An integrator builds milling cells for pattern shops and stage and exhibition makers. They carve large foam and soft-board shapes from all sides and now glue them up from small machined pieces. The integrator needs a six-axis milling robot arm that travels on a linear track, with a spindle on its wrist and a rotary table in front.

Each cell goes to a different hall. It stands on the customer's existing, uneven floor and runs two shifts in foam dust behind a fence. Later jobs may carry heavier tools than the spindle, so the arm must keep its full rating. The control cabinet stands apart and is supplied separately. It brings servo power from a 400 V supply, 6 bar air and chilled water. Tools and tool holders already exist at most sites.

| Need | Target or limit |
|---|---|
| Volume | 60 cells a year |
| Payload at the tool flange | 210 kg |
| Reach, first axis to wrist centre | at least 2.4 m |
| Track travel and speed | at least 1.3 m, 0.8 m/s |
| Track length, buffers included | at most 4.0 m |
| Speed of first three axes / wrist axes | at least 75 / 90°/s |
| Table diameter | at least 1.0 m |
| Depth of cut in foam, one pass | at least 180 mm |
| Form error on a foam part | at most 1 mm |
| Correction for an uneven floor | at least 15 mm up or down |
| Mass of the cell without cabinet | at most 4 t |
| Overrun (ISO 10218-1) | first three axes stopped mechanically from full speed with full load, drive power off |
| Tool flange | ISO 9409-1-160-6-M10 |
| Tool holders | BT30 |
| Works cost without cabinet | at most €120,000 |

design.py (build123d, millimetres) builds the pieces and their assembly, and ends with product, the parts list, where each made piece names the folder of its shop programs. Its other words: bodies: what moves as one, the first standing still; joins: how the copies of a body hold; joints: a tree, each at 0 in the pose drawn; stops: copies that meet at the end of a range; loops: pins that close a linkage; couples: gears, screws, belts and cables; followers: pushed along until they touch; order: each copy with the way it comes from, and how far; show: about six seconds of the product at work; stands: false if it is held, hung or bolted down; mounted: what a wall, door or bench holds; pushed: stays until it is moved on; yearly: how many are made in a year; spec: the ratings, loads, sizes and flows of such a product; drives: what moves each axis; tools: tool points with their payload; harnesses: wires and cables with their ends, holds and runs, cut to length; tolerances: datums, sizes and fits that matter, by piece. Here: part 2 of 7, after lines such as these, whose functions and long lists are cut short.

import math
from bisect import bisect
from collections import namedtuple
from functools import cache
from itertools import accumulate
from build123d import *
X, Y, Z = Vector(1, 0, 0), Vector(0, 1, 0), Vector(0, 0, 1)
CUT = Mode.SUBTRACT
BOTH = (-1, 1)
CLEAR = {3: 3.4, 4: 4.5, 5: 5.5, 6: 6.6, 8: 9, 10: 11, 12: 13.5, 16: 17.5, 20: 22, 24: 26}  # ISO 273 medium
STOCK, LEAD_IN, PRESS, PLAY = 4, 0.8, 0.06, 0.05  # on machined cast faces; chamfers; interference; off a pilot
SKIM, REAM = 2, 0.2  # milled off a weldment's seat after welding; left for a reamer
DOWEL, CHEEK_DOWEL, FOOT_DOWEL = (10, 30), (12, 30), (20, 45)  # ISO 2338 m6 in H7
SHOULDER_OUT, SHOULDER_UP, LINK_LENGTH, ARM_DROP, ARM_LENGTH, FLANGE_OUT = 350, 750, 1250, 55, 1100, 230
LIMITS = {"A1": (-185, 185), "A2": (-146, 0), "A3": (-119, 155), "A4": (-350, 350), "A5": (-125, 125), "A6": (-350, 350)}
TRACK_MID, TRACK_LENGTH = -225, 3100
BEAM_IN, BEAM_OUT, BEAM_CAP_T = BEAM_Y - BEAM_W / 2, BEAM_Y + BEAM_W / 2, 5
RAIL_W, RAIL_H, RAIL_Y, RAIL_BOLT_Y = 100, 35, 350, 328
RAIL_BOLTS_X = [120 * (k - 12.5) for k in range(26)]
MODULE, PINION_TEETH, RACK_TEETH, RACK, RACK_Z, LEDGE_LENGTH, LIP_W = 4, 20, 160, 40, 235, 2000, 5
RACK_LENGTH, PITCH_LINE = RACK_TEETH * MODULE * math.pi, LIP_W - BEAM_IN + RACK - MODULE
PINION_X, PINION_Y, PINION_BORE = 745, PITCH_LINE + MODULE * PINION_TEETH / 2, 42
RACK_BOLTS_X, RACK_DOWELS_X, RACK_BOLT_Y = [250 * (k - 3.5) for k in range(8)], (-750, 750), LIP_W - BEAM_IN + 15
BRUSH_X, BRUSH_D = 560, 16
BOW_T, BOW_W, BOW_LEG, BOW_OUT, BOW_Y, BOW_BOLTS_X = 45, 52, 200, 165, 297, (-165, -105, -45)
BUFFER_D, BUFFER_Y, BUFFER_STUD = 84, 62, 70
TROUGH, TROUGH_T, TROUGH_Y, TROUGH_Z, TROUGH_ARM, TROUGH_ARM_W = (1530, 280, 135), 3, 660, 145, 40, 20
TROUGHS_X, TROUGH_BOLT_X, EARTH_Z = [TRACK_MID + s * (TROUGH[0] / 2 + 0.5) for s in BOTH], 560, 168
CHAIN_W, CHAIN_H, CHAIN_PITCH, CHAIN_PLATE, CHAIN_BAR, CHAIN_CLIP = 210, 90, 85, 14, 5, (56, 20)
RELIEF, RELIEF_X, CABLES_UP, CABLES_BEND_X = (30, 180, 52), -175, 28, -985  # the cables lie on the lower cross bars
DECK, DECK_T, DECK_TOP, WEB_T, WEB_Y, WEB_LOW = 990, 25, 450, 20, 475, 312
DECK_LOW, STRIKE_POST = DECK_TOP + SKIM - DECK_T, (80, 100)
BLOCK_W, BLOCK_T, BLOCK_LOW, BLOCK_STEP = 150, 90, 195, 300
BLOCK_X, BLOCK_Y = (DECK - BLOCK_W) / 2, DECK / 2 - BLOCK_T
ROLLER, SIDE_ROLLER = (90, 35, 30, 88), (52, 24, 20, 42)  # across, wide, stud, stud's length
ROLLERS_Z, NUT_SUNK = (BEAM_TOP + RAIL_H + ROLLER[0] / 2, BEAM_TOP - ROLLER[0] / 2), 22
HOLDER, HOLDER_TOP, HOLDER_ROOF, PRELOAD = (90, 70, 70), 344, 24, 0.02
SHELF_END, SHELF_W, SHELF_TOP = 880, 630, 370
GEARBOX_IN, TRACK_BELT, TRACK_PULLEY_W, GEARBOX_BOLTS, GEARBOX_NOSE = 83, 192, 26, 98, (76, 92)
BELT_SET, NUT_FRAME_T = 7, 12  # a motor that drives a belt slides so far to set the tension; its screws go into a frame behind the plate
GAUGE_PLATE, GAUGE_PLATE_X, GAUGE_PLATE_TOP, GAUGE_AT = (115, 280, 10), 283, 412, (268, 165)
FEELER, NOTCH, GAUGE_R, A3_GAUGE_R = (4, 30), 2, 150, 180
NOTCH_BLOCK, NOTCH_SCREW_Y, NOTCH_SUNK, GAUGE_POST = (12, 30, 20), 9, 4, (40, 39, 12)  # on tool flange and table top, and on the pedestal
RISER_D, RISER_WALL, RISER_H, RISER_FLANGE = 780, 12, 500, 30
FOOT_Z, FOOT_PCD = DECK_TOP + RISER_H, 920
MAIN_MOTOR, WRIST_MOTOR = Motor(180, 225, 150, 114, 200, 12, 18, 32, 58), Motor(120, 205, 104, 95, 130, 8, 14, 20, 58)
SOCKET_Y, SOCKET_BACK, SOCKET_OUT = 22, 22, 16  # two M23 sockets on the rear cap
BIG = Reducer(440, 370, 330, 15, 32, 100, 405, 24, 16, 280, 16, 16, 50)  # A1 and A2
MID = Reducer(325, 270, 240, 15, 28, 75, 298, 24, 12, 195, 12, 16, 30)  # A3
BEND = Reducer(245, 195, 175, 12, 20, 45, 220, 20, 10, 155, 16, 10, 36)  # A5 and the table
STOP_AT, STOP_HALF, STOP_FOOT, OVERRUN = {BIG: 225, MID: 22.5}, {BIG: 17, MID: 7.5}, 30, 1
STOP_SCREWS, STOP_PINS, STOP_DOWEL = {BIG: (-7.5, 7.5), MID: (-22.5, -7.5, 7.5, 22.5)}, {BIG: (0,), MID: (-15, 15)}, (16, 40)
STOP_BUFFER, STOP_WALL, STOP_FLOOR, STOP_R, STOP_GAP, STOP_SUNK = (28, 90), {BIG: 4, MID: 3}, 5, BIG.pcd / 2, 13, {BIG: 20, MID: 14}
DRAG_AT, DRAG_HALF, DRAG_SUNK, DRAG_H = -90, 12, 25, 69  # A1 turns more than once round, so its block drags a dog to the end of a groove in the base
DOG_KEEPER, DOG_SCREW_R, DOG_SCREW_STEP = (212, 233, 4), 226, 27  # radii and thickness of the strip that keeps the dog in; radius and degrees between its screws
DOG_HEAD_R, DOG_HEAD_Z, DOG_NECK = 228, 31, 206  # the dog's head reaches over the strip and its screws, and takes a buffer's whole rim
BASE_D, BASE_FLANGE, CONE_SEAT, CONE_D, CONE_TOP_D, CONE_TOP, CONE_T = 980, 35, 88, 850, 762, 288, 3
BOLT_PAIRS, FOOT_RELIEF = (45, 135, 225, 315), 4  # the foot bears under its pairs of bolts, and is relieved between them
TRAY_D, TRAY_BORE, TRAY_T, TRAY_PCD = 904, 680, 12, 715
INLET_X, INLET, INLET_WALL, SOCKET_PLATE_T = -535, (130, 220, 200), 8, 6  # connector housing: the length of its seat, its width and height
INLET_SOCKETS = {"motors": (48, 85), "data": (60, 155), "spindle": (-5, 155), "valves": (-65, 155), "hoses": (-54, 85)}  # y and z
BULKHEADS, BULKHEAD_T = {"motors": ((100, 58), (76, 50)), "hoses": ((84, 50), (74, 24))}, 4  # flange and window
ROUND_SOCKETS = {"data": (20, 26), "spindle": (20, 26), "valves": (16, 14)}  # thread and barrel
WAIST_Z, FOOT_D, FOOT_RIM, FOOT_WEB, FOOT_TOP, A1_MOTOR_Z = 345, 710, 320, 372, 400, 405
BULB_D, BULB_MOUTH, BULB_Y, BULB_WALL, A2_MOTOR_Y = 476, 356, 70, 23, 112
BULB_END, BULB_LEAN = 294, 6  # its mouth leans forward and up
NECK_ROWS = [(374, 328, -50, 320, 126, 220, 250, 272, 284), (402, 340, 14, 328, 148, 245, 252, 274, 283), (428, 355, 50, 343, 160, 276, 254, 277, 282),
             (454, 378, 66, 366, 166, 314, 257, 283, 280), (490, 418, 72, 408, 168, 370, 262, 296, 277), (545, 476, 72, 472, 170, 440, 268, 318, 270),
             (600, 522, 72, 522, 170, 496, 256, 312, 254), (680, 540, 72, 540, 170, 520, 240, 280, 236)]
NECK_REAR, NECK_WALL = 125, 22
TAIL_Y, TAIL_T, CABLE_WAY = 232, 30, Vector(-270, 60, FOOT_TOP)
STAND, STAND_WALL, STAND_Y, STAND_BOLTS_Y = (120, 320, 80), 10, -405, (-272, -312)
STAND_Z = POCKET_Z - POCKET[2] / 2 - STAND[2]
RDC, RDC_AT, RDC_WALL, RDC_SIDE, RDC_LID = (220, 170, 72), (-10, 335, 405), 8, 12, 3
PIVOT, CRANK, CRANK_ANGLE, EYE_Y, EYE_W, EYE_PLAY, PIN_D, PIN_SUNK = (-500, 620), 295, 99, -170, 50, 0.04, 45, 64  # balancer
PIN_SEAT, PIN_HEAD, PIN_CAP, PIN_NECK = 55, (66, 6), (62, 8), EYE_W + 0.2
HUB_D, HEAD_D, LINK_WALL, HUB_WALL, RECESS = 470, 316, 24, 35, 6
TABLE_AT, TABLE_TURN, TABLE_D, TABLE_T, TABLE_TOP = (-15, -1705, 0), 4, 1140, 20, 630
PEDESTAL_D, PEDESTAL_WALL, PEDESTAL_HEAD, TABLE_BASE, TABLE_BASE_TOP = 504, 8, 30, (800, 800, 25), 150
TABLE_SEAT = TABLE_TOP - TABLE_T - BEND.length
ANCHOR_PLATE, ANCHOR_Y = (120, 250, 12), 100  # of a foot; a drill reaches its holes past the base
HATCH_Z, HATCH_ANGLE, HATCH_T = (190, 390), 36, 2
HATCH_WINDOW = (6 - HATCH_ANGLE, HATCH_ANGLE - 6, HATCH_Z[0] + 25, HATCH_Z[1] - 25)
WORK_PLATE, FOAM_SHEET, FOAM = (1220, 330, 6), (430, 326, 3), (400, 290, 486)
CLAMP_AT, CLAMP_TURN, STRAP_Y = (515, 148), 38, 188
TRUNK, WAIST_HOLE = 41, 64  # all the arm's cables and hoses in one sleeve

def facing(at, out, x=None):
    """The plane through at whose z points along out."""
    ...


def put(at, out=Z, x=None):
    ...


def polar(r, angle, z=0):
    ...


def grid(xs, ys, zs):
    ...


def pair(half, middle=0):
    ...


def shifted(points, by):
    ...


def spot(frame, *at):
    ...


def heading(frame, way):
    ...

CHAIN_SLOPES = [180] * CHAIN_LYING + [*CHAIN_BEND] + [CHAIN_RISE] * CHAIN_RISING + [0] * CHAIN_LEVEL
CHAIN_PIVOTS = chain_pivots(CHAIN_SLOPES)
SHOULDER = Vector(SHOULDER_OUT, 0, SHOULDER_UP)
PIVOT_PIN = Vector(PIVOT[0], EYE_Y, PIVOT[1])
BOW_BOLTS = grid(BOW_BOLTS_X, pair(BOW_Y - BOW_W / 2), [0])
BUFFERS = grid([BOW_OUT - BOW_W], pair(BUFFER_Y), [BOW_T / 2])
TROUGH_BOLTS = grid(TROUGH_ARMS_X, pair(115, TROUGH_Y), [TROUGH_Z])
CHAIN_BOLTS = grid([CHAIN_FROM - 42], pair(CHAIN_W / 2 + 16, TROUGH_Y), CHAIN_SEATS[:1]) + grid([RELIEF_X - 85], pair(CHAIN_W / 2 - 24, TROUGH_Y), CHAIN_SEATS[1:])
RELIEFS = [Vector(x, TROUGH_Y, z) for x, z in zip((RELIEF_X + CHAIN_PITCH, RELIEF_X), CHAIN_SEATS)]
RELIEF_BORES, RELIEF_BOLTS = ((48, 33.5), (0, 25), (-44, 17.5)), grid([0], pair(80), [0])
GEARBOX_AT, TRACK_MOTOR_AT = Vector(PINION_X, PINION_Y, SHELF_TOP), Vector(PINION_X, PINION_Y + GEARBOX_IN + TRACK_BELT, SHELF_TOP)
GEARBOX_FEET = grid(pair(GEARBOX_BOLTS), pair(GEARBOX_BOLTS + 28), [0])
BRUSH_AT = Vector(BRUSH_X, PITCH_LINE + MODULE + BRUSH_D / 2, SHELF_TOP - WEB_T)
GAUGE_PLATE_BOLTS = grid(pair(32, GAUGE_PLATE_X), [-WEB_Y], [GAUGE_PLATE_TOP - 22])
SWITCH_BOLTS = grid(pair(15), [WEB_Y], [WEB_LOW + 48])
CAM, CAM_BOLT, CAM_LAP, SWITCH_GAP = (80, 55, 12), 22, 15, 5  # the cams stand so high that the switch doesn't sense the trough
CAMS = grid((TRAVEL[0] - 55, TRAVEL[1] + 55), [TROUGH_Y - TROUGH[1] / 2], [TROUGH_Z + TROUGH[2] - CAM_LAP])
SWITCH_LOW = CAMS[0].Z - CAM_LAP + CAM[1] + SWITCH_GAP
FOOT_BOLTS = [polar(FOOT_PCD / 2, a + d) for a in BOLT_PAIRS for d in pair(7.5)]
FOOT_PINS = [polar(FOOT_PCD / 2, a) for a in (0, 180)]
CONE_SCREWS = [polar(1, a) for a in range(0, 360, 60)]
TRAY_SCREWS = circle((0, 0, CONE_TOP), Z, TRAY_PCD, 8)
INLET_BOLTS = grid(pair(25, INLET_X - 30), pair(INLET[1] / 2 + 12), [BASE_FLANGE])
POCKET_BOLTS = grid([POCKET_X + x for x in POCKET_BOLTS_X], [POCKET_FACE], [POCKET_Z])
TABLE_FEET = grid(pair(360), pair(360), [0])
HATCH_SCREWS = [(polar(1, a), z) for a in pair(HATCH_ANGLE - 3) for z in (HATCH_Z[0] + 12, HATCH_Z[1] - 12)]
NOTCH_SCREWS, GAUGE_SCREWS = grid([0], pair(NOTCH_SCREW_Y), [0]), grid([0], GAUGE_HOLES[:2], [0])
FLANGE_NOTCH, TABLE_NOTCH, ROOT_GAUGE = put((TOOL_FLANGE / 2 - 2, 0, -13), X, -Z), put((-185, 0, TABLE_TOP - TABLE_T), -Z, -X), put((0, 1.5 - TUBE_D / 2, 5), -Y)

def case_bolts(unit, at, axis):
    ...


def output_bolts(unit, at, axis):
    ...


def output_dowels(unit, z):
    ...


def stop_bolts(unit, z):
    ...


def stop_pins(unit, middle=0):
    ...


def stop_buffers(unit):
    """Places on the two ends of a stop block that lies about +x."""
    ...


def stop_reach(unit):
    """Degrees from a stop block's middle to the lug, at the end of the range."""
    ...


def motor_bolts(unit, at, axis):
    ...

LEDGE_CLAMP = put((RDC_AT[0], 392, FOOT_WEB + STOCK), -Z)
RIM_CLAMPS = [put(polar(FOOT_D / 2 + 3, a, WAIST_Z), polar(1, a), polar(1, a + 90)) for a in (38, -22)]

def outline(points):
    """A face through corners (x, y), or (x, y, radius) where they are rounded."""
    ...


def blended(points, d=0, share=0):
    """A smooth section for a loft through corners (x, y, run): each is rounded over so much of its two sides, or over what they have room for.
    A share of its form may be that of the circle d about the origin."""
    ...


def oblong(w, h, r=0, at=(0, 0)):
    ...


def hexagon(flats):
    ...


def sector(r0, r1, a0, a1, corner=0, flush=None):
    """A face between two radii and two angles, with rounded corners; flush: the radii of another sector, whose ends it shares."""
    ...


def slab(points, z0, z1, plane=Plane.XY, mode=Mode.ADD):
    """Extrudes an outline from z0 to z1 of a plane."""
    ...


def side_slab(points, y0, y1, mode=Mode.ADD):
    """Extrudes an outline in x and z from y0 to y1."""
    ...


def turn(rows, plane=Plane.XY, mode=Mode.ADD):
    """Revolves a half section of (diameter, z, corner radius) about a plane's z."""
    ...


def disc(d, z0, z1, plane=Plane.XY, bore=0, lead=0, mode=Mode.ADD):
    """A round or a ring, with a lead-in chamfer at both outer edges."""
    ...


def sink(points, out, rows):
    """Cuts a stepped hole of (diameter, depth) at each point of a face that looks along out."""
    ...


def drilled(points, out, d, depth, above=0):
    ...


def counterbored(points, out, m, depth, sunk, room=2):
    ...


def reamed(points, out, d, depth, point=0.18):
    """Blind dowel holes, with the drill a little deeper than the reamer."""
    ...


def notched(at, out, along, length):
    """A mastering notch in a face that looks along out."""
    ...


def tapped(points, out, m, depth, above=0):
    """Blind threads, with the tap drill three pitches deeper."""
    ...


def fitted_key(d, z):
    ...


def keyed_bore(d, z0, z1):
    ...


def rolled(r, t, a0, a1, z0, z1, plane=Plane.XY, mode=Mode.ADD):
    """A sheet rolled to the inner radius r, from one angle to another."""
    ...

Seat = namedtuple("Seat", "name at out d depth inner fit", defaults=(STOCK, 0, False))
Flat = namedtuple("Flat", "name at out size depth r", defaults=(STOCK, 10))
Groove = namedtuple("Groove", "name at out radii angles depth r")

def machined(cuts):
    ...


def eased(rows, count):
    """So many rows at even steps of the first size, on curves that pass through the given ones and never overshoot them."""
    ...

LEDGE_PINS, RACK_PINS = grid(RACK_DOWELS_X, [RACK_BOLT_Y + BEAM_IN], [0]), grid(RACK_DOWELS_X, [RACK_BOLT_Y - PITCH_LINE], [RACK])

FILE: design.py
def make_rail():
    with BuildPart() as rail:
        slab(oblong(TRACK_LENGTH, RAIL_W), 0, RAIL_H)
        drilled(grid(RAIL_BOLTS_X, [RAIL_BOLT_Y - RAIL_Y], [RAIL_H]), Z, CLEAR[12], RAIL_H)
    return rail.part


def make_rack():
    """Its pitch line is the x axis, with a gap in the middle and half a gap at each end."""
    p, slope = MODULE * math.pi, math.tan(math.radians(20))
    root, tip = p / 4 - 1.25 * MODULE * slope, p / 4 + MODULE * slope
    teeth = [(p * k + dx - RACK_LENGTH / 2, y) for k in range(RACK_TEETH) for dx, y in ((root, -1.25 * MODULE), (tip, MODULE), (p - tip, MODULE), (p - root, -1.25 * MODULE))]
    with BuildPart() as rack:
        slab([*teeth, (RACK_LENGTH / 2, -1.25 * MODULE), (RACK_LENGTH / 2, MODULE - RACK), (-RACK_LENGTH / 2, MODULE - RACK), (-RACK_LENGTH / 2, -1.25 * MODULE)], 0, RACK)
        counterbored(grid(RACK_BOLTS_X, [RACK_BOLT_Y - PITCH_LINE], [RACK]), Z, 10, RACK, 11)
        drilled(RACK_PINS, Z, DOWEL[0], RACK)
    return rack.part


def make_rack_brush():
    """Hangs from the drive shelf and greases the rack; its bristles touch the tips of the teeth."""
    top = RACK_Z + RACK - SHELF_TOP + WEB_T
    with BuildPart() as brush:
        turn([(0, top - RACK + 2), (BRUSH_D, top - RACK + 2), (BRUSH_D, top), (10, top), (10, WEB_T), (5, WEB_T), (5, WEB_T + 8), (6.5, WEB_T + 10), (4, WEB_T + 13), (0, WEB_T + 13)])
        slab(hexagon(17), -8, 0)
    return brush.part


BACKLASH = 0.25


def make_pinion():
    r, angle = MODULE * PINION_TEETH / 2, math.radians(20)
    base, root = r * math.cos(angle), r - 1.25 * MODULE
    half = lambda q: math.degrees((MODULE * math.pi / 2 - BACKLASH) / (2 * r) + math.tan(angle) - angle - math.tan(math.acos(base / q)) + math.acos(base / q))
    corner = MODULE * (math.pi / 4 - 1.25 * math.tan(angle)) + BACKLASH / 2 - 0.1  # of the hob, which rolls out the root's fillet
    foot = lambda q: 180 / PINION_TEETH - math.degrees((corner - math.sqrt(q * q - root * root)) / r + math.acos(root / q))
    radii = [base + (r + MODULE - base) * (k / 5) ** 1.5 for k in range(6)]
    with BuildPart() as pinion:
        with BuildSketch():
            with BuildLine():
                for a in (360 * k / PINION_TEETH for k in range(PINION_TEETH)):
                    for s in BOTH:
                        Spline([*(polar(q, a + s * foot(q)) for q in (root, root + 0.15, root + 0.6, root + 1.4)), polar(base, a + s * half(base))])
                        Spline([polar(q, a + s * half(q)) for q in radii])
                    ThreePointArc(*(polar(radii[-1], a + s * half(radii[-1])) for s in (-1, 0, 1)))
                    ThreePointArc(polar(root, a + foot(root)), polar(root, a + 180 / PINION_TEETH), polar(root, a + 360 / PINION_TEETH - foot(root)))
            make_face()
        extrude(amount=RACK)
        keyed_bore(PINION_BORE, 0, RACK)
    return pinion.part


def make_end_bow():
    a, b, inner = BOW_Y, BOW_Y - BOW_W, BOW_OUT - BOW_W
    with BuildPart() as bow:
        slab([(-BOW_LEG, -a), (BOW_OUT, -a, 170), (BOW_OUT, a, 170), (-BOW_LEG, a), (-BOW_LEG, b), (inner, b, 170 - BOW_W), (inner, -b, 170 - BOW_W), (-BOW_LEG, -b)], 0, BOW_T)
        drilled(shifted(BOW_BOLTS, Z * BOW_T), Z, CLEAR[12], BOW_T)
        drilled(shifted(BUFFERS, X * BOW_W), X, CLEAR[16], BOW_W)
    return bow.part


def make_buffer():
    length = BOW_OUT - BOW_W
    with BuildPart() as buffer:
        turn([(0, -BUFFER_STUD), (16, -BUFFER_STUD), (16, 0), (BUFFER_D, 0), (BUFFER_D, length, 10), (0, length)])
    return buffer.part


def make_trough_arm():
    length = TROUGH_Y + TROUGH[1] / 2 - BEAM_OUT
    with BuildPart() as arm:
        slab(oblong(TROUGH_ARM_W, length, at=(0, BEAM_OUT + length / 2)), *pair(TROUGH_ARM / 2))
        tapped([(0, p.Y, TROUGH_ARM / 2) for p in TROUGH_BOLTS[:2]], Z, 8, 13)
    return arm.part


def make_trough():
    (length, w, h), t = TROUGH, TROUGH_T
    with BuildPart() as trough:
        slab([(-w / 2, h), (-w / 2, 0, 2 * t), (w / 2, 0, 2 * t), (w / 2, h - t, t), (w / 2 + 25, h - t), (w / 2 + 25, h), (w / 2 - t, h, 2 * t), (w / 2 - t, t, t), (t - w / 2, t, t), (t - w / 2, h)],
             -length / 2, length / 2, Plane.YZ)
        drilled([(p.X - TROUGHS_X[0], p.Y - TROUGH_Y, t) for p in TROUGH_BOLTS[:4]], Z, CLEAR[8], t)
        drilled([(p.X - TROUGHS_X[0], p.Y - TROUGH_Y, t) for p in CHAIN_BOLTS[:2]] + shifted(RELIEF_BOLTS, Vector(RELIEFS[0].X - TROUGHS_X[1], 0, t)), Z, CLEAR[6], t)
        drilled([p - Vector(x + dx, TROUGH_Y, TROUGH_Z) for p, x in zip(CAMS, TROUGHS_X) for dx in pair(CAM_BOLT)], -Y, CLEAR[6], t)
    return trough.part


def make_limit_cam():
    with BuildPart() as cam:
        slab(oblong(*CAM[:2], 3, (0, CAM[1] / 2 - CAM_LAP)), 0, CAM[2])
        drilled(grid(pair(CAM_BOLT), [0], [0]), -Z, 6, CAM[2])
    return cam.part


def make_limit_switch():
    """An inductive block switch that looks down on the cams."""
    with BuildPart() as switch:
        slab(oblong(40, 60, 3, (0, WEB_Y + 30)), SWITCH_LOW, SWITCH_LOW + 40)
        slab(oblong(44, 8, at=(0, WEB_Y + 4)), SWITCH_LOW + 20, SWITCH_LOW + 60)
        drilled(SWITCH_BOLTS, -Y, CLEAR[5], 8)
    return switch.part


def make_energy_chain():
    p, h, side = CHAIN_PITCH, CHAIN_H / 2, CHAIN_W / 2
    with BuildPart() as link:  # along x from its pivot, with the outside of the bend up
        for s in BOTH:
            side_slab([(2, 0), (24, -h, 5), (p - 24, -h, 5), (p - 2, 0), (p - 3, h, 8), (3, h, 8)], s * (side - CHAIN_PLATE), s * side)
            side_slab(oblong(*CHAIN_CLIP, CHAIN_CLIP[1] / 2, (p / 2, 0)), s * side, s * (side + 3))
        for z, w in ((h - CHAIN_BAR / 2, 50), (CHAIN_BAR / 2 - h, 26)):
            side_slab(oblong(w, CHAIN_BAR, at=(p / 2, z)), *pair(side - CHAIN_PLATE))
    with BuildPart() as ears:  # they lap behind the side plates, and carry the pivots
        for s in BOTH:
            turn([(0, side - CHAIN_PLATE + 1), (CHAIN_H - 4, side - CHAIN_PLATE + 1), (CHAIN_H - 4, side - 5), (20, side - 5), (20, side + 1), (0, side + 1)], facing((0, 0, 0), Y * s))
    with BuildPart() as chain:
        add([Pos(at) * Rot(0, -a, 0) * link.part for at, a in zip(CHAIN_PIVOTS, CHAIN_SLOPES)] + [Pos(at) * ears.part for at in CHAIN_PIVOTS[1:]])
        for at, s in zip(CHAIN_BOLTS[2:], BOTH):  # end brackets
            x = CHAIN_PIVOTS[-1].X
            side_slab([(x + 2, at.Z + h), (x + 6, at.Z), (at.X + 14, at.Z), (at.X + 14, at.Z + 20), (x + 36, at.Z + CHAIN_H, 8), (x + 3, at.Z + CHAIN_H, 8)], TROUGH_Y + s * (side - CHAIN_PLATE), TROUGH_Y + s * side)
            slab(oblong(28, 28, at=(at.X, at.Y)), at.Z, at.Z + 8)
        drilled(CHAIN_BOLTS[2:], -Z, CLEAR[6], 8)
    return chain.part


def make_strain_relief():
    t, w, h = RELIEF
    with BuildPart() as block:
        slab(oblong(t, w, 3), 0, h)
        for y, d in RELIEF_BORES:
            drilled([(t / 2, y, CABLES_UP)], X, d, t)
        drilled(RELIEF_BOLTS, -Z, CLEAR[6], h)
    return block.part


def make_chain_anchor():
    """One of the two claws that clamp the side plates of the chain's first link to the trough."""
    with BuildPart() as anchor:
        slab([(-12, 0), (12, 0), (12, CHAIN_H), (27, CHAIN_H), (27, CHAIN_H + 6), (7, CHAIN_H + 6, 4), (7, 8), (-12, 8)], -10, 10, Plane.YZ)
        drilled([(0, 0, 0)], -Z, CLEAR[6], 8)
    return anchor.part


# ---------------------------------------------------------------- carriage and riser

DECK_CUTS = [Seat("riser seat", (0, 0, 0), Z, DECK + 6, SKIM, RISER_D - 86)]


def make_carriage_deck():
    with BuildPart() as deck:
        slab(oblong(DECK, DECK, 3), SKIM - DECK_T, SKIM)
        disc(500, -DECK_T, SKIM, mode=CUT)
        machined(DECK_CUTS)
        drilled(FOOT_BOLTS, Z, 20, DECK_T)
        drilled(FOOT_PINS, Z, FOOT_DOWEL[0], DECK_T)
    return deck.part


def make_side_web():
    """Lies flat: x along the track, y up."""
    with BuildPart() as web:
        slab(oblong(DECK - 2 * BLOCK_W, DECK_LOW - WEB_LOW, at=(0, (DECK_LOW + WEB_LOW) / 2)), -WEB_T, 0)
        drilled(grid((-238, -180, -52, 118), [384], [0]), Z, 10, WEB_T)  # spare threads
        drilled([(p.X, p.Z, 0) for p in GAUGE_PLATE_BOLTS], Z, 8, WEB_T)
        drilled([(p.X, p.Z, 0) for p in SWITCH_BOLTS], Z, 5, WEB_T)
    return web.part


def make_end_web():
    low, a = SHELF_TOP - WEB_T, SHELF_W / 2
    half = [(a, low), (a, 412, 14), (a + 80, 412, 14), (a + 80, 385), (BLOCK_Y, 385), (BLOCK_Y, DECK_LOW)]
    with BuildPart() as web:
        slab(half + [(-x, *rest) for x, *rest in half[::-1]], -WEB_T, 0)
    return web.part


def make_strike_plate():
    top = SHELF_TOP - WEB_T
    with BuildPart() as plate:
        slab([(-130, 262, 8), (130, 262, 8), (215, top), (-215, top)], -WEB_T, 0)
    return plate.part


def make_strike_post():
    """Meets a buffer at the short end of the carriage, while the side rollers still have 55 of rail."""
    with BuildPart() as post:
        disc(STRIKE_POST[0], 0, STRIKE_POST[1])
    return post.part


def make_roller_block():
    """Lies flat: x along the track, y up, z from the rollers outward."""
    a, b = BLOCK_W / 2, BLOCK_W / 2 - 17
    with BuildPart() as block:
        slab([(-b, BLOCK_LOW, 6), (b, BLOCK_LOW, 6), (b, BLOCK_STEP - 10, 12), (a, BLOCK_STEP), (a, DECK_LOW), (-a, DECK_LOW), (-a, BLOCK_STEP), (-b, BLOCK_STEP - 10, 12)], 0, BLOCK_T)
        machined(BLOCK_CUTS)
    return block.part


BLOCK_CUTS = [cut for z in ROLLERS_Z for cut in (Seat("nut recess", (0, z, BLOCK_T - NUT_SUNK), Z, 76, NUT_SUNK), Seat("stud bore", (0, z, -0.5), Z, ROLLER[2], BLOCK_T - NUT_SUNK + 0.5, fit=True))]


HOLDER_CUTS = [Flat("hood", (0, -2, -HOLDER_ROOF), -Z, (HOLDER[0] + 24, 64), HOLDER[2] - HOLDER_ROOF)]


def make_roller_holder():
    """A hood over the side roller; z is the roller's axis, y points away from the rail."""
    length, w, h = HOLDER
    with BuildPart() as holder:
        slab(oblong(length, w, at=(0, w / 2 - 21)), -h, 0)
        machined(HOLDER_CUTS)
        drilled([(0, 0, 0)], Z, SIDE_ROLLER[2], HOLDER_ROOF)
        drilled([(length / 2, 0, -HOLDER_ROOF / 2)], X, 8, length)  # for the screw that locks the eccentric stud, from either end
    return holder.part


def make_roller_stud(size):
    d, w, stud, length = size
    with BuildPart() as part:
        turn([(0, -w - 5), (0.7 * d, -w - 5), (0.7 * d, -w - 2), (0.55 * d, -w - 2), (0.55 * d, -8), (0.7 * d, -8), (0.7 * d, 0), (stud, 0), (stud, length - 1), (stud - 2, length), (0, length)])
        slab(hexagon(stud * 0.4), length - 8, length, mode=CUT)
    return part.part


def make_roller_ring(size):
    d, w = size[:2]
    lip, bore = 0.7 * d + 1, 0.55 * d + 0.1
    with BuildPart() as ring:
        turn([(lip, -w - 5), (d, -w - 5, 1), (d, -5, 1), (lip, -5), (lip, -8.05), (bore, -8.05), (bore, -w - 1.95), (lip, -w - 1.95)])
    return ring.part


SHELF_CUTS = [Seat("gearbox pilot", GEARBOX_AT - Z * (WEB_T + 0.5), Z, 90, WEB_T + 0.5, 0, True), Seat("motor pilot", TRACK_MOTOR_AT - Z * (WEB_T + 0.5), Z, MAIN_MOTOR.pilot + BELT_SET, WEB_T + 0.5, 0, True)]


def make_drive_shelf():
    with BuildPart() as shelf:
        slab([(DECK / 2, -SHELF_W / 2), (SHELF_END, -SHELF_W / 2, 10), (SHELF_END, SHELF_W / 2, 10), (DECK / 2, SHELF_W / 2)], SHELF_TOP - WEB_T, SHELF_TOP)
        machined(SHELF_CUTS)
        drilled([GEARBOX_AT + Y * GEARBOX_IN], Z, 42, WEB_T)
        drilled(shifted(GEARBOX_FEET, GEARBOX_AT), Z, 16, WEB_T)
        drilled(motor_bolts(MAIN_MOTOR, TRACK_MOTOR_AT, Z), Z, MAIN_MOTOR.screw + BELT_SET, WEB_T)
        drilled([BRUSH_AT], -Z, 10, WEB_T)
    return shelf.part


def nut_frame(motor):
    with BuildPart() as frame:
        slab(oblong(motor.side - 10, motor.side - 10, 9), 0, NUT_FRAME_T)
        disc(motor.pilot - 5, 0, NUT_FRAME_T, mode=CUT)
        drilled(motor_bolts(motor, (0, 0, 0), Z), -Z, motor.screw, NUT_FRAME_T)
    return frame.part


def make_track_nut_frame():
    return nut_frame(MAIN_MOTOR)


def make_wrist_nut_frame():
    return nut_frame(WRIST_MOTOR)


def make_gearbox_case():
    with BuildPart() as case:
        slab(oblong(236, 290, 6), 0, 22)
        slab(oblong(212, 212), 22, 160)
        drilled(grid(pair(106), pair(106), [160]), Z, 44, 138)  # hollow corners
        slab(oblong(222, 222, 10), 160, 174)
        turn([(0, 174), (204, 174), (204, 188, 5), (0, 188)])
        disc(90 - PLAY, -10, 1, lead=LEAD_IN)
        disc(GEARBOX_NOSE[0], -GEARBOX_NOSE[1], 0, lead=2)  # carries the output bearing next to the pinion
        for y, d in ((0, PINION_BORE), (GEARBOX_IN, MAIN_MOTOR.shaft)):
            sink([(0, y, -10)], -Z, [(d + 0.1, -GEARBOX_NOSE[1]), (d + 0.1, 39.95), (d + 8, 39.95), (d + 8, 160.05)])
        disc(128, 60, 100, mode=CUT)
        drilled(GEARBOX_FEET, -Z, CLEAR[16], 22)
    return case.part


def make_gearbox_shaft(d, end, wheel):
    with BuildPart() as shaft:
        disc(d, end, 31, lead=LEAD_IN)
        disc(d + 6, 30, 150)
        disc(wheel, 62, 98)
        fitted_key(d, end + 18)
    return shaft.part


def make_chain_bracket():
    (left, right), out = pair(95, RELIEF_X - 55), TROUGH_Y + CHAIN_W / 2 + 15
    with BuildPart() as bracket:
        slab([(left, WEB_Y), (right, WEB_Y), (right, out, 15), (left, out, 15)], DECK_LOW - 10, DECK_LOW)
        drilled(CHAIN_BOLTS[2:] + shifted(RELIEF_BOLTS, RELIEFS[1]), Z, 6, 10)
    return bracket.part


def make_gauge_plate():
    """Lies flat: x along the track, y up."""
    w, h, t = GAUGE_PLATE
    with BuildPart() as plate:
        slab(oblong(w, h, 5, (GAUGE_PLATE_X, GAUGE_PLATE_TOP - h / 2)), 0, t)
        drilled([(p.X, p.Z, t) for p in GAUGE_PLATE_BOLTS], Z, CLEAR[8], t)
        drilled([(*GAUGE_AT, t)], Z, 12, t)
    return plate.part


def make_riser_shell():
    with BuildPart() as shell:
        disc(RISER_D, RISER_FLANGE, RISER_H - RISER_FLANGE, bore=RISER_D - 2 * RISER_WALL)
    return shell.part


def make_riser_foot():
    with BuildPart() as flange:
        disc(DECK, 0, RISER_FLANGE, bore=RISER_D - 80)
        counterbored(shifted(FOOT_BOLTS, Z * RISER_FLANGE), Z, 20, RISER_FLANGE, 8)
        reamed(FOOT_PINS, -Z, FOOT_DOWEL[0], 21, 0.3)
    return flange.part


RISER_CUTS = [Seat("robot's seat", (0, 0, 0), Z, DECK + 14, SKIM, CONE_D - 20)]


def make_riser_head():
    with BuildPart() as flange:
        disc(DECK + 10, -RISER_FLANGE, SKIM, bore=RISER_D - 80)
        machined(RISER_CUTS)
        drilled(FOOT_BOLTS, Z, 24, RISER_FLANGE)
        drilled(FOOT_PINS, Z, FOOT_DOWEL[0], RISER_FLANGE)
    return flange.part


# ---------------------------------------------------------------- table

def make_table_base():
    w, length, t = TABLE_BASE
    with BuildPart() as base:
        slab(oblong(w, length, 25), TABLE_BASE_TOP - t, TABLE_BASE_TOP)
        disc(300, 0, TABLE_BASE_TOP, mode=CUT)  # way for the motor and its cables
        drilled(shifted(TABLE_FEET, Z * TABLE_BASE_TOP), Z, 24, t)
    return base.part


def make_levelling_foot():
    """Two M16 floor anchors hold it down; the table's peak torque asks 750 N of each."""
    with BuildPart() as foot:
        slab(oblong(*ANCHOR_PLATE[:2], 40), 0, ANCHOR_PLATE[2])
        turn([(0, 0), (100, 0), (100, ANCHOR_PLATE[2]), (50, 32), (24, 32), (24, 228), (20, 230), (0, 230)])
        slab(hexagon(36), 32, 50)
        drilled(grid([0], pair(ANCHOR_Y), [0]), -Z, CLEAR[16], ANCHOR_PLATE[2])
    return foot.part


def make_pedestal_shell():
    r = PEDESTAL_D / 2 - PEDESTAL_WALL
    with BuildPart() as shell:
        disc(PEDESTAL_D, TABLE_BASE_TOP, TABLE_SEAT - PEDESTAL_HEAD, bore=2 * r)
        rolled(r - 1, PEDESTAL_WALL + 2, *HATCH_WINDOW, mode=CUT)
        for out, z in HATCH_SCREWS:
            drilled([out * (PEDESTAL_D / 2) + Z * z], out, 5, PEDESTAL_WALL + 1, 1)
    return shell.part


def make_pedestal_hatch():
    with BuildPart() as hatch:
        rolled(PEDESTAL_D / 2, HATCH_T, *pair(HATCH_ANGLE), *HATCH_Z)
        for out, z in HATCH_SCREWS:
            drilled([out * (PEDESTAL_D / 2) + Z * z], out, CLEAR[5], 1, HATCH_T + 1)
    return hatch.part


HEAD_CUTS = [Seat("reducer face", (0, 0, 0), Z, BEND.d + 100, SKIM, WRIST_MOTOR.pilot - 20),
             Seat("reducer pilot", (0, 0, -BEND.pilot - 1), Z, BEND.body, BEND.pilot + 1, 0, True), Seat("motor pilot", (0, 0, -PEDESTAL_HEAD - 0.5), Z, WRIST_MOTOR.pilot, PEDESTAL_HEAD - BEND.pilot - 0.5, 0, True)]


def make_pedestal_head():
    with BuildPart() as head:
        disc(PEDESTAL_D, -PEDESTAL_HEAD, SKIM, bore=WRIST_MOTOR.pilot - 2 * STOCK)
        machined(HEAD_CUTS)
        drilled(case_bolts(BEND, (0, 0, 0), Z), Z, BEND.screw, PEDESTAL_HEAD)
        drilled(motor_bolts(WRIST_MOTOR, (0, 0, 0), Z), Z, WRIST_MOTOR.screw, PEDESTAL_HEAD)
    return head.part


def make_gauge_post():
    """Lies flat, with its cartridge at the origin; it stands on the pedestal's head."""
    w, h, t = GAUGE_POST
    with BuildPart() as post:
        slab([(-w / 2, t - h), (w / 2, t - h), (w / 2, t, 6), (-w / 2, t, 6)], -t, 0)
        drilled([(0, 0, 0)], Z, 12, t)
    return post.part


@cache
def make_notch_block():
    """Set when the axis is calibrated; its screws are then sealed with lacquer."""
    t, w, h = NOTCH_BLOCK
    with BuildPart() as block:
        slab(oblong(t, w), 0, h)
        counterbored(shifted(NOTCH_SCREWS, Z * h), Z, 4, h, NOTCH_SUNK, 1)
        notched((t / 2, 0, h / 2), X, Z, h)
    return block.part


def make_table_top():
    with BuildPart() as top:
        disc(TABLE_D, TABLE_TOP - TABLE_T, TABLE_TOP, bore=40)
        counterbored(output_bolts(BEND, (0, 0, TABLE_TOP), Z), Z, BEND.out_screw, TABLE_T, 11)
        reamed(output_dowels(BEND, TABLE_TOP - TABLE_T), -Z, DOWEL[0], 13)
        tapped([spot(TABLE_NOTCH, p) for p in NOTCH_SCREWS], -Z, 4, 11)
        drilled([polar(STRAP_Y + 78 * k, a, TABLE_TOP) for k in range(5) for a in range(0, 360, 90)], Z, 10, TABLE_T)  # clamping threads
    return top.part


def make_plain_sheet(size):
    with BuildPart() as sheet:
        slab(oblong(*size[:2], 2), 0, size[2])
    return sheet.part


def make_work_plate():
    return make_plain_sheet(WORK_PLATE)


STRAP, STRAP_NOSE, STRAP_HEEL, STRAP_STEP = (30, 110, 11), 40, 15, WORK_PLATE[2] + FOAM_SHEET[2]
STRAP_CUTS = [Flat("relief", (0, STRAP[1] / 2 - STRAP_NOSE - STRAP_HEEL, STRAP_STEP), -Z, (STRAP[0] + 22, STRAP[1]), STRAP_STEP)]


def make_strap():
    """Its nose lies on the foam's sheet and its heel on the table."""
    w, length, t = STRAP
    with BuildPart() as strap:
        slab(oblong(w, length, at=(0, length / 2 - STRAP_NOSE)), 0, STRAP_STEP + t)
        machined(STRAP_CUTS)
        drilled([(0, 0, STRAP_STEP + t)], Z, CLEAR[10], t)
    return strap.part


def make_clamp_frame():
    """A C-clamp; its fixed jaw bears on z = 0 from above."""
    with BuildPart() as frame:
        side_slab([(-11, 0), (11, 0), (11, 14, 5), (62, 14, 20), (62, -112, 20), (-11, -112), (-11, -134), (86, -134, 40), (86, 38, 40), (-11, 38, 24)], -7, 7)
        disc(26, -138, -108)
        disc(26, 0, 8)
        drilled([(0, 0, -108)], Z, 12, 30)
    return frame.part


def make_clamp_screw():
    top = -WORK_PLATE[2] - TABLE_T
    with BuildPart() as screw:
        turn([(0, top), (24, top), (24, top - 4), (12, top - 12), (12, -180), (18, -180), (18, -200), (0, -200)])
        disc(7, -25, 70, facing((0, 0, -190), Y), lead=1)
    return screw.part


# ---------------------------------------------------------------- base and column

BASE_TOP = WAIST_Z - BIG.length
BASE_ROOM = [(CONE_D + 10, -STOCK), (CONE_D, 3, 5), (466, 3, 10), (338, BASE_TOP - HUB_WALL - STOCK, 6), (204, BASE_TOP - HUB_WALL - STOCK), (200, BASE_TOP + RECESS + STOCK)]
DRAG_RADII, DRAG_TURN = (BIG.body / 2 + 2, BIG.d / 2 - 2), LIMITS["A1"][1] - 180 + stop_reach(BIG) + DRAG_HALF
DRAG_GROOVE, BASE_FLAT, DOG_SEAT = DRAG_TURN + DRAG_HALF, 470, BASE_TOP + RECESS - SKIM

DOG_SCREWS = [polar(DOG_SCREW_R, DRAG_AT + DOG_SCREW_STEP * (k - 2.5), DOG_SEAT) for k in range(6)]
BASE_CUTS = [Seat("foot", (0, 0, 0), -Z, BASE_D + 4, inner=CONE_D), Flat("inlet foot", (INLET_X, 0, 0), -Z, (INLET[0] + 30, INLET[1] + 76)),
             Seat("screw seat", (0, 0, BASE_TOP - HUB_WALL), -Z, BIG.out_pcd + 40, inner=BIG.out_pcd - 40),
             Seat("top", (0, 0, BASE_TOP + RECESS), Z, 400, inner=180), Seat("output pilot", (0, 0, BASE_TOP), Z, BIG.output, RECESS, 180, True),
             Seat("cone seat", (0, 0, CONE_SEAT), Z, CONE_D + 24, 26, CONE_D - 0.4), Flat("inlet pad", (INLET_X, 0, BASE_FLANGE), Z, (INLET[0] + 20, INLET[1] + 80), 12),
             Groove("dog's groove", (0, 0, BASE_TOP + RECESS - DRAG_SUNK), Z, DRAG_RADII, pair(DRAG_GROOVE, DRAG_AT), DRAG_SUNK + STOCK, 6),
             Groove("keeper's seat", Z * DOG_SEAT, Z, (DOG_KEEPER[0] - 8, DOG_KEEPER[1] + 10), pair(DRAG_GROOVE + 1, DRAG_AT), SKIM + STOCK, 6),
             *(Groove("foot relief", Z * FOOT_RELIEF, -Z, (CONE_D / 2 + 15, BASE_D / 2 + 8), pair(30, a), FOOT_RELIEF, 6) for a in (-90, 0, 90)),
             *(Seat("bolt seat", p + Z * BASE_FLANGE, Z, 52) for p in FOOT_BOLTS + FOOT_PINS)]


def bolt_pocket():
    with BuildPart() as pocket:
        loft([Plane.XY.offset(z) * outline(oblong(w, w + 120, 28, (FOOT_PCD / 2 - 4, 0))) for z, w in ((BASE_FLANGE + STOCK, 61), (120, 65))])
        fillet(pocket.edges().group_by(Axis.Z)[0], 3)
    return pocket.part


def base_casting():
    top = BASE_ROOM[-1][1]
    with BuildPart() as base:
        turn([(BASE_D, -STOCK), (BASE_D - 4, 38, 6), (905, 46, 10), (CONE_D + 14, CONE_SEAT + 2), (CONE_D + 8, 112, 3), (CONE_D - 50, 112, 6), (CONE_D - 64, 28, 12),
              (500, 28, 20), (378, top, 5), *BASE_ROOM[::-1]])
        loft([Plane.XY.offset(z) * outline(oblong(INLET[0] + 40 - g, INLET[1] + 56 - g, 16, (INLET_X + 15, 0))) for z, g in ((-STOCK, 0), (BASE_FLANGE + STOCK, 3))])
        loft([Plane.XY.offset(z) * sector(*radii, *pair(DRAG_GROOVE + end, DRAG_AT), r)
              for z, radii, end, r in ((20, (236, 246), 17, 4), (top, (174, 234), 14, 25))])  # boss for the dog's groove, rounded for the cable loop
        for s in BOTH:  # a flat on each side
            loft([Plane.XY.offset(z) * outline(oblong(w, 44, at=(0, s * (BASE_FLAT - 20 - z / 30)))) for z, w in ((20, 250), (72, 170))])
            slab([(s * BASE_FLAT, -2 * STOCK), (s * 520, -2 * STOCK), (s * 520, 80), (s * (BASE_FLAT - 4), 80)], -200, 200, Plane.YZ, CUT)
        add([Rot(0, 0, a) * bolt_pocket() for a in BOLT_PAIRS], mode=CUT)
        for p in FOOT_PINS:
            turn([(0, BASE_FLANGE + STOCK), (61, BASE_FLANGE + STOCK, 3), (65, 120), (0, 120)], facing(p, Z), CUT)
    return base.part


def make_base():
    with BuildPart() as base:
        add(base_casting())
        machined(BASE_CUTS)
        drilled(FOOT_BOLTS, -Z, CLEAR[24], BASE_FLANGE)
        drilled(FOOT_PINS, -Z, FOOT_DOWEL[0], BASE_FLANGE)
        drilled(output_bolts(BIG, (0, 0, BASE_TOP), Z), Z, CLEAR[BIG.out_screw], HUB_WALL)
        tapped(INLET_BOLTS, Z, 8, 16)
        tapped(DOG_SCREWS, Z, 5, 10)
        for out in CONE_SCREWS:
            tapped([out * (CONE_D / 2) + Z * (CONE_SEAT + 12)], out, 6, 13)
    return base.part


DOG_RADII, DOG_FOOT = (DRAG_RADII[0] + 0.1, DRAG_RADII[1] - 0.1), DRAG_SUNK - SKIM - 0.2
DOG_CUTS = [Flat("keeper's slot", (DOG_NECK, 0, (DOG_FOOT + DOG_HEAD_Z) / 2), X, (110, DOG_HEAD_Z - DOG_FOOT), DOG_HEAD_R - DOG_NECK, 4)]


def make_drag_dog():
    """Lies greased in its groove, about +x, with its foot under the keeper and its head over it."""
    with BuildPart() as dog:
        extrude(sector(*DOG_RADII, *pair(DRAG_HALF), 6), DOG_HEAD_Z, dir=Z)
        extrude(Plane.XY.offset(DOG_HEAD_Z) * sector(DOG_RADII[0], DOG_HEAD_R, *pair(DRAG_HALF), 6, DOG_RADII), DRAG_H - DOG_HEAD_Z, dir=Z)
        machined(DOG_CUTS)
    return dog.part


def make_dog_keeper():
    with BuildPart() as keeper:
        extrude(sector(*DOG_KEEPER[:2], *pair(DRAG_GROOVE, DRAG_AT), 3), DOG_KEEPER[2], dir=Z)
        drilled(shifted(DOG_SCREWS, -Z * DOG_SEAT), -Z, CLEAR[5], DOG_KEEPER[2])
    return keeper.part


def stop_block(unit):
    """About +x, on the flange of a reducer's case, whose screws go through it. On the smaller case of A3 its buffers stand on a nose."""
    top, seat_at = unit.length - STOP_GAP, stop_buffers(unit)[1]
    root, tip = (tuple(spot(seat_at, x, 0, 0))[:2] for x in (-STOP_BUFFER[0] / 2 - 9, STOP_BUFFER[0] / 2 + 1))
    foot = [tuple(polar(d / 2, STOP_FOOT))[:2] for d in (unit.d, unit.body)]
    half, crown = ([tip, root], [(STOP_R + 24, 0, 120)]) if unit is BIG else ([tip, (*root, 11), *foot], [])
    with BuildPart() as block:
        slab([(x, -y, *r) for x, y, *r in half[::-1]] + crown + half, unit.flange, top)
        disc(unit.body + 2, unit.flange, top, mode=CUT)
        counterbored(stop_bolts(unit, top), Z, unit.screw, top - unit.flange, STOP_SUNK[unit])
        reamed(stop_pins(unit), -Z, STOP_DOWEL[0], STOP_DOWEL[1] / 2 + 1)
        for at in stop_buffers(unit):
            tapped([at.position], heading(at, Z), 6, 9)
        if unit is MID:
            notched((A3_GAUGE_R, 0, top), Z, X, 100)
    return block.part


def make_main_stop_block():
    return stop_block(BIG)


def make_a3_stop_block():
    return stop_block(MID)


@cache
def stop_buffer(unit):
    d, length = STOP_BUFFER
    with BuildPart() as buffer:
        disc(d, 0, length, bore=CLEAR[6])
        disc(d - 2 * STOP_WALL[unit], STOP_FLOOR, length, mode=CUT)
    return buffer.part


def make_stop_buffer():
    return stop_buffer(BIG)


def make_a3_stop_buffer():
    return stop_buffer(MID)


CONE_KNEE = CONE_SEAT + 30
CONE_SLOPE = Vector((CONE_D - CONE_TOP_D) / 2, 0, CONE_TOP - CONE_T - CONE_KNEE).normalized()
CONE_OUT, CONE_HOLE, CONE_OFFSET = CONE_SLOPE.cross(Y), 136, 40  # hand hole at the rear, through which the cable loop is laid and changed
CONE_WAY = Vector(-CONE_D / 2, 0, CONE_KNEE) + CONE_SLOPE * 40 + CONE_OUT * CONE_T
HAND_HOLE = Seat("hand hole", CONE_WAY + CONE_SLOPE * CONE_OFFSET - CONE_OUT * 10, CONE_OUT, CONE_HOLE, 10)
CONE_INSIDE = [(TRAY_BORE, CONE_TOP - CONE_T), (CONE_TOP_D, CONE_TOP - CONE_T, 8), (CONE_D, CONE_KNEE, 20), (CONE_D, CONE_SEAT)]


def make_waist_cone():
    t = CONE_T
    with BuildPart() as cone:
        turn([*CONE_INSIDE, (CONE_D + 2 * t, CONE_SEAT), (CONE_D + 2 * t, CONE_KNEE + 0.4, 20 + t),
              (CONE_TOP_D + 4.6, CONE_TOP, 8 + t), (TRAY_BORE, CONE_TOP)])
        drilled(TRAY_SCREWS, Z, CLEAR[6], t)
        for out in CONE_SCREWS:
            drilled([out * (CONE_D / 2) + Z * (CONE_SEAT + 12)], out, CLEAR[6], 1, t + 1)
        machined([HAND_HOLE])
    return cone.part


def make_conduit_tray():
    with BuildPart() as tray:
        disc(TRAY_D, CONE_TOP, CONE_TOP + TRAY_T, bore=TRAY_BORE)
        drilled(shifted(TRAY_SCREWS, Z * TRAY_T), Z, 6, TRAY_T)
    return tray.part


INLET_BACK, INLET_FOOT, INLET_STOCK, INLET_WAY = INLET_X - 125, 8, 5.5, facing(CONE_WAY + CONE_OUT * 55, -CONE_OUT)
INLET_CUTS = [Flat("foot", (INLET_BACK + 70, 0, BASE_FLANGE), -Z, (170, INLET[1] + 76), INLET_STOCK), Flat("rim", (INLET_BACK, 0, BASE_FLANGE + INLET[2] / 2), -X, (INLET[1] + 76, INLET[2] + 30)),
              Seat("cable way", INLET_WAY.origin + CONE_OUT * (INLET_WALL + 1), -CONE_OUT, WAIST_HOLE, INLET_WALL + 1),
              *(Flat("ledge", (INLET_BACK + 70, side * (INLET[1] / 2 + 1), BASE_FLANGE + INLET_FOOT + 12), Y * side, (190, 24), 31) for side in BOTH)]
INLET_SCREWS = grid([INLET_BACK], pair(INLET[1] / 2 - 12), pair(INLET[2] / 2 - 12, BASE_FLANGE + INLET[2] / 2))
SOCKET_PLACES = {name: put((INLET_BACK - SOCKET_PLATE_T, y, BASE_FLANGE + z), -X) for name, (y, z) in INLET_SOCKETS.items()}


def inlet_body(wall, corner):
    """The housing, or its room: drafted toward the cone, to which its front lies parallel."""
    (_, w, h), low = INLET, BASE_FLANGE + wall if wall else BASE_FLANGE - INLET_STOCK
    high = BASE_FLANGE + h - wall
    with BuildPart() as body:
        loft([Plane.YZ.offset(INLET_BACK - STOCK + run) * outline(oblong(w - 2 * wall - run / 20, high - low - run / 20, corner, (0, (low + high) / 2))) for run in (-30 if wall else 0, 220)])
        split(bisect_by=INLET_WAY.offset(-wall), keep=Keep.BOTTOM)
        fillet(body.faces().sort_by(Axis.X)[-1].edges(), 12 - wall)
    return body.part


def inlet_casting():
    with BuildPart() as inlet:
        add(inlet_body(0, 14))
        loft([Plane.YZ.offset(INLET_BACK - STOCK + run) * outline(oblong(INLET[1] + 62 - run / 20, 20 - run / 20, 3, (0, BASE_FLANGE + 10 - INLET_STOCK))) for run in (0, 140)])  # foot
        add(inlet_body(INLET_WALL, 36), mode=CUT)
    return inlet.part


def make_inlet_housing():
    """The box at the rear of the base where the cabinet's cables plug in."""
    with BuildPart() as inlet:
        add(inlet_casting())
        machined(INLET_CUTS)
        drilled(INLET_BOLTS, -Z, CLEAR[8], INLET_FOOT)
        tapped(INLET_SCREWS, -X, 6, 13)
    return inlet.part


def socket_bolts(name):
    return grid(*(pair(side / 2 - 6) for side in BULKHEADS[name][0]), [0])


def make_socket_plate():
    """Bedded in sealant on the housing's rim."""
    with BuildPart() as plate:
        slab(oblong(*INLET[1:], 14, (0, INLET[2] / 2)), 0, SOCKET_PLATE_T)
        drilled([(p.Y, p.Z - BASE_FLANGE) for p in INLET_SCREWS], -Z, CLEAR[6], SOCKET_PLATE_T)
        for name, (_, window) in BULKHEADS.items():
            slab(oblong(*window, 4, INLET_SOCKETS[name]), 0, SOCKET_PLATE_T, mode=CUT)
            drilled(shifted(socket_bolts(name), Vector(INLET_SOCKETS[name])), -Z, 4, SOCKET_PLATE_T)
        for name, (m, _) in ROUND_SOCKETS.items():
            drilled([INLET_SOCKETS[name]], -Z, m, SOCKET_PLATE_T)
    return plate.part


def make_bulkhead(name):
    flange, (w, h) = BULKHEADS[name]
    with BuildPart() as bulkhead:
        slab(oblong(*flange, 4), 0, BULKHEAD_T)
        slab(oblong(w - 1, h - 1, 4), -SOCKET_PLATE_T, SOCKET_OUT)
        drilled(socket_bolts(name), -Z, CLEAR[4], BULKHEAD_T)
    return bulkhead.part


def make_round_socket(name):
    m, d = ROUND_SOCKETS[name]
    with BuildPart() as socket:
        shank(m, SOCKET_PLATE_T)
        slab(hexagon(m + 7), 0, 4)
        disc(d, 3, SOCKET_OUT)
    return socket.part


BULB, MOUTH = facing(SHOULDER, Y), facing(SHOULDER + Y * BULB_END, heading(Rot(BULB_LEAN, 0, -BULB_LEAN), Y), heading(Rot(BULB_LEAN, 0, -BULB_LEAN), X))
OIL_PLUGS = [Vector(60, -135, FOOT_TOP - 1)]
A1_GAUGE, A2_GAUGE = Vector(0, -GAUGE_R, FOOT_TOP), SHOULDER + Vector(-GAUGE_R, A2_MOTOR_Y + STOCK, 0)
BULB_PAD = Vector(SHOULDER_OUT, 148, SHOULDER_UP + BULB_D / 2 + 2)
COLUMN_CUTS = [Seat("A1 reducer face", (0, 0, WAIST_Z), -Z, BIG.d + 30, inner=BIG.body - 20), Seat("A1 reducer pilot", (0, 0, WAIST_Z + BIG.pilot + 2), -Z, BIG.body, BIG.pilot + 2, BIG.body - 24, True),
               Seat("A1 motor pilot", (0, 0, A1_MOTOR_Z + STOCK + 1), -Z, MAIN_MOTOR.pilot, A1_MOTOR_Z + STOCK + 1 - FOOT_WEB, 90, True),
               Flat("A1 motor pad", (0, 0, A1_MOTOR_Z), Z, (186, 186)), Flat("box ledge", RDC_AT, Z, (RDC[0] - 10, RDC[1] - 20), r=5),
               Flat("stand pad", (0, sum(STAND_BOLTS_Y) / 2, STAND_Z), Z, (110, 96)), Seat("filler seat", OIL_PLUGS[0], Z, 32, 2),
               Seat("cable way", CABLE_WAY + Z, -Z, WAIST_HOLE, FOOT_TOP - FOOT_WEB + 1, 32), Flat("holder pad", LEDGE_CLAMP.position, -Z, (80, 56)),
               Seat("A2 reducer face", SHOULDER + Y * BULB_Y, -Y, BULB_D + 6, inner=BIG.body - 20), Seat("A2 reducer pilot", SHOULDER + Y * (BULB_Y + BIG.pilot + 2), -Y, BIG.body, BIG.pilot + 2, BIG.body - 24, True),
               Seat("A2 motor pilot", SHOULDER + Y * (A2_MOTOR_Y + STOCK + 1), -Y, MAIN_MOTOR.pilot, A2_MOTOR_Y + STOCK - BULB_Y - BIG.pilot - 3, 90, True),
               Seat("pivot face", PIVOT_PIN, -Y, 104, inner=30), Seat("pivot bore", PIVOT_PIN + Y * (PIN_SUNK + 1), -Y, PIN_SEAT, PIN_SUNK + 1, 22, True),
               Seat("pivot back", PIVOT_PIN + Y * PIN_SUNK, Y, PIN_HEAD[0] + 4, 100 - PIN_SUNK, 40),
               Seat("A2 motor face", SHOULDER + Y * A2_MOTOR_Y, Y, 260, inner=96), *(Seat("pocket pad", p, Y, 70) for p in POCKET_BOLTS)]


def neck_section(z, a, right, b, middle, c, left, flank, back):
    return Plane.XY.offset(z) * blended([(NECK_REAR, right, 14), (a, right, 14), (b, middle, 55), (c, left, 24), (0.4 * NECK_REAR + 0.6 * c, flank, 55), (NECK_REAR, back, 40)])


def neck_hollow(z, a, right, b, middle, c, left, flank, back):
    wall, more = NECK_WALL + 2, 1.5 * NECK_WALL
    return Plane.XY.offset(z) * outline([(NECK_REAR + wall, right + more), (a - more, right + more), (b - more, middle - 10), (c - more, left - wall),
                                         (0.4 * NECK_REAR + 0.6 * c - 10, flank - wall - 4), (NECK_REAR + wall, back - wall)])


def bulb(y, wall):
    """The drum round the A2 motor from y outward, with its leaning nose, or the room inside its wall."""
    d, end = BULB_D - 2 * wall, -1.4 * wall
    with BuildPart() as drum:
        turn([(0, y), (d, y, 0.6 * wall), (d - 16, 360), (0, 360)], BULB)
        turn([(0, end), (BULB_MOUTH + 30, end, 16), (BULB_D + 90, end - 75), (BULB_D + 90, -300), (0, -300)], MOUTH, Mode.INTERSECT)
        if not wall:
            fillet([e for e in drum.faces().sort_by(SortBy.AREA)[-1].edges() if e.bounding_box().min.Y > y + 20], 60)
    return drum.part


def bulb_room():
    with BuildPart() as room:
        loft([neck_hollow(*row) for row in NECK_ROWS[1::2]], ruled=True)
        disc(BULB_D - 20, 0, A2_MOTOR_Y + STOCK, BULB, mode=CUT)  # the wall that carries the reducer
        add(bulb(A2_MOTOR_Y + STOCK, BULB_WALL))
        disc(BULB_MOUTH, 200, 400, BULB)
    return room.part


def column_casting():
    with BuildPart() as column:
        turn([(0, FOOT_WEB), (BIG.body - 22, FOOT_WEB), (BIG.body - 14, FOOT_WEB - 4), (BIG.body - 8, WAIST_Z - STOCK), (BIG.d + 8, WAIST_Z - STOCK), (BIG.d + 18, FOOT_WEB - 5), (BIG.d + 30, FOOT_WEB),
              (FOOT_D - 60, FOOT_WEB), (FOOT_D - 48, FOOT_WEB - 5), (FOOT_D - 26, FOOT_RIM), (FOOT_D - 5, FOOT_RIM), (FOOT_D, FOOT_RIM + 3), (FOOT_D - 4, WAIST_Z + 10, 20), (FOOT_D - 30, FOOT_TOP, 6), (0, FOOT_TOP)])
        add(Solid.make_loft([neck_section(*row) for row in eased(NECK_ROWS, 16)]))  # the neck flows from the foot's flank into the bulb
        add(bulb(BULB_Y - STOCK, 0))
        side_slab([(-255, FOOT_TOP - 10), (250, FOOT_TOP - 10), (250, 945), (190, 915), (-400, 600, 40), (-420, 490, 40)], TAIL_Y - TAIL_T, TAIL_Y)
        side_slab([(-330, FOOT_TOP - 10), (-130, FOOT_TOP - 10), (PIVOT[0] + 35, PIVOT[1] + 50), (PIVOT[0] - 45, PIVOT[1] - 40)], -120, -75)  # horn for the balancer
        turn([(0, EYE_Y - STOCK), (92, EYE_Y - STOCK), (124, -125, 10), (124, -70, 10), (0, -70)], facing((PIVOT[0], 0, PIVOT[1]), Y))
        side_slab(oblong(40, 90, 19, (-360, 520)), -80, TAIL_Y - 5)  # tie from horn to tail
        for p in POCKET_BOLTS:
            turn([(0, -15), (64, -15), (56, STOCK, 3), (0, STOCK)], facing(p, Y))
        slab(oblong(RDC[0] - 20, RDC[1] + 70, 14, (RDC_AT[0], RDC_AT[1] - 40)), FOOT_WEB + 2, FOOT_TOP - 2)
        for cut in COLUMN_CUTS[3:6]:
            slab(oblong(cut.size[0] - 8, cut.size[1] - 8, 12, cut.at), FOOT_TOP - 12, cut.at[2] + STOCK)
        slab(oblong(90, 140, 14, (BULB_PAD.X, BULB_PAD.Y)), BULB_PAD.Z - 22, BULB_PAD.Z)
        for at in RIM_CLAMPS:
            slab(oblong(70, 42, 8), -22, 0, Plane(at))
        add(bulb_room(), mode=CUT)
        turn([(0, BULB_Y + BIG.pilot + 4), (BIG.body - 12, BULB_Y + BIG.pilot + 4), (BIG.body - 8, BULB_Y - STOCK - 1), (0, BULB_Y - STOCK - 1)], BULB, CUT)
        slab(oblong(74, 96, 30, (156, 468)), 110, 160, Plane.YZ, CUT)  # way for the A2 cables
        for plane, z0, z1 in ((Plane.XY, WAIST_Z, 420), (BULB, BULB_Y, 130)):
            disc(MAIN_MOTOR.pilot - 2 * STOCK, z0, z1, plane, mode=CUT)
        disc(WAIST_HOLE - 2 * STOCK, -40, 1, facing(CABLE_WAY, Z), mode=CUT)
        disc(PIN_SEAT - 2 * STOCK, -STOCK, 100, facing(PIVOT_PIN, Y), mode=CUT)
        side_slab(oblong(110, 66, 30, (-195, 452)), TAIL_Y - TAIL_T - 1, TAIL_Y + 1, CUT)  # way to the resolver box
    return column.part
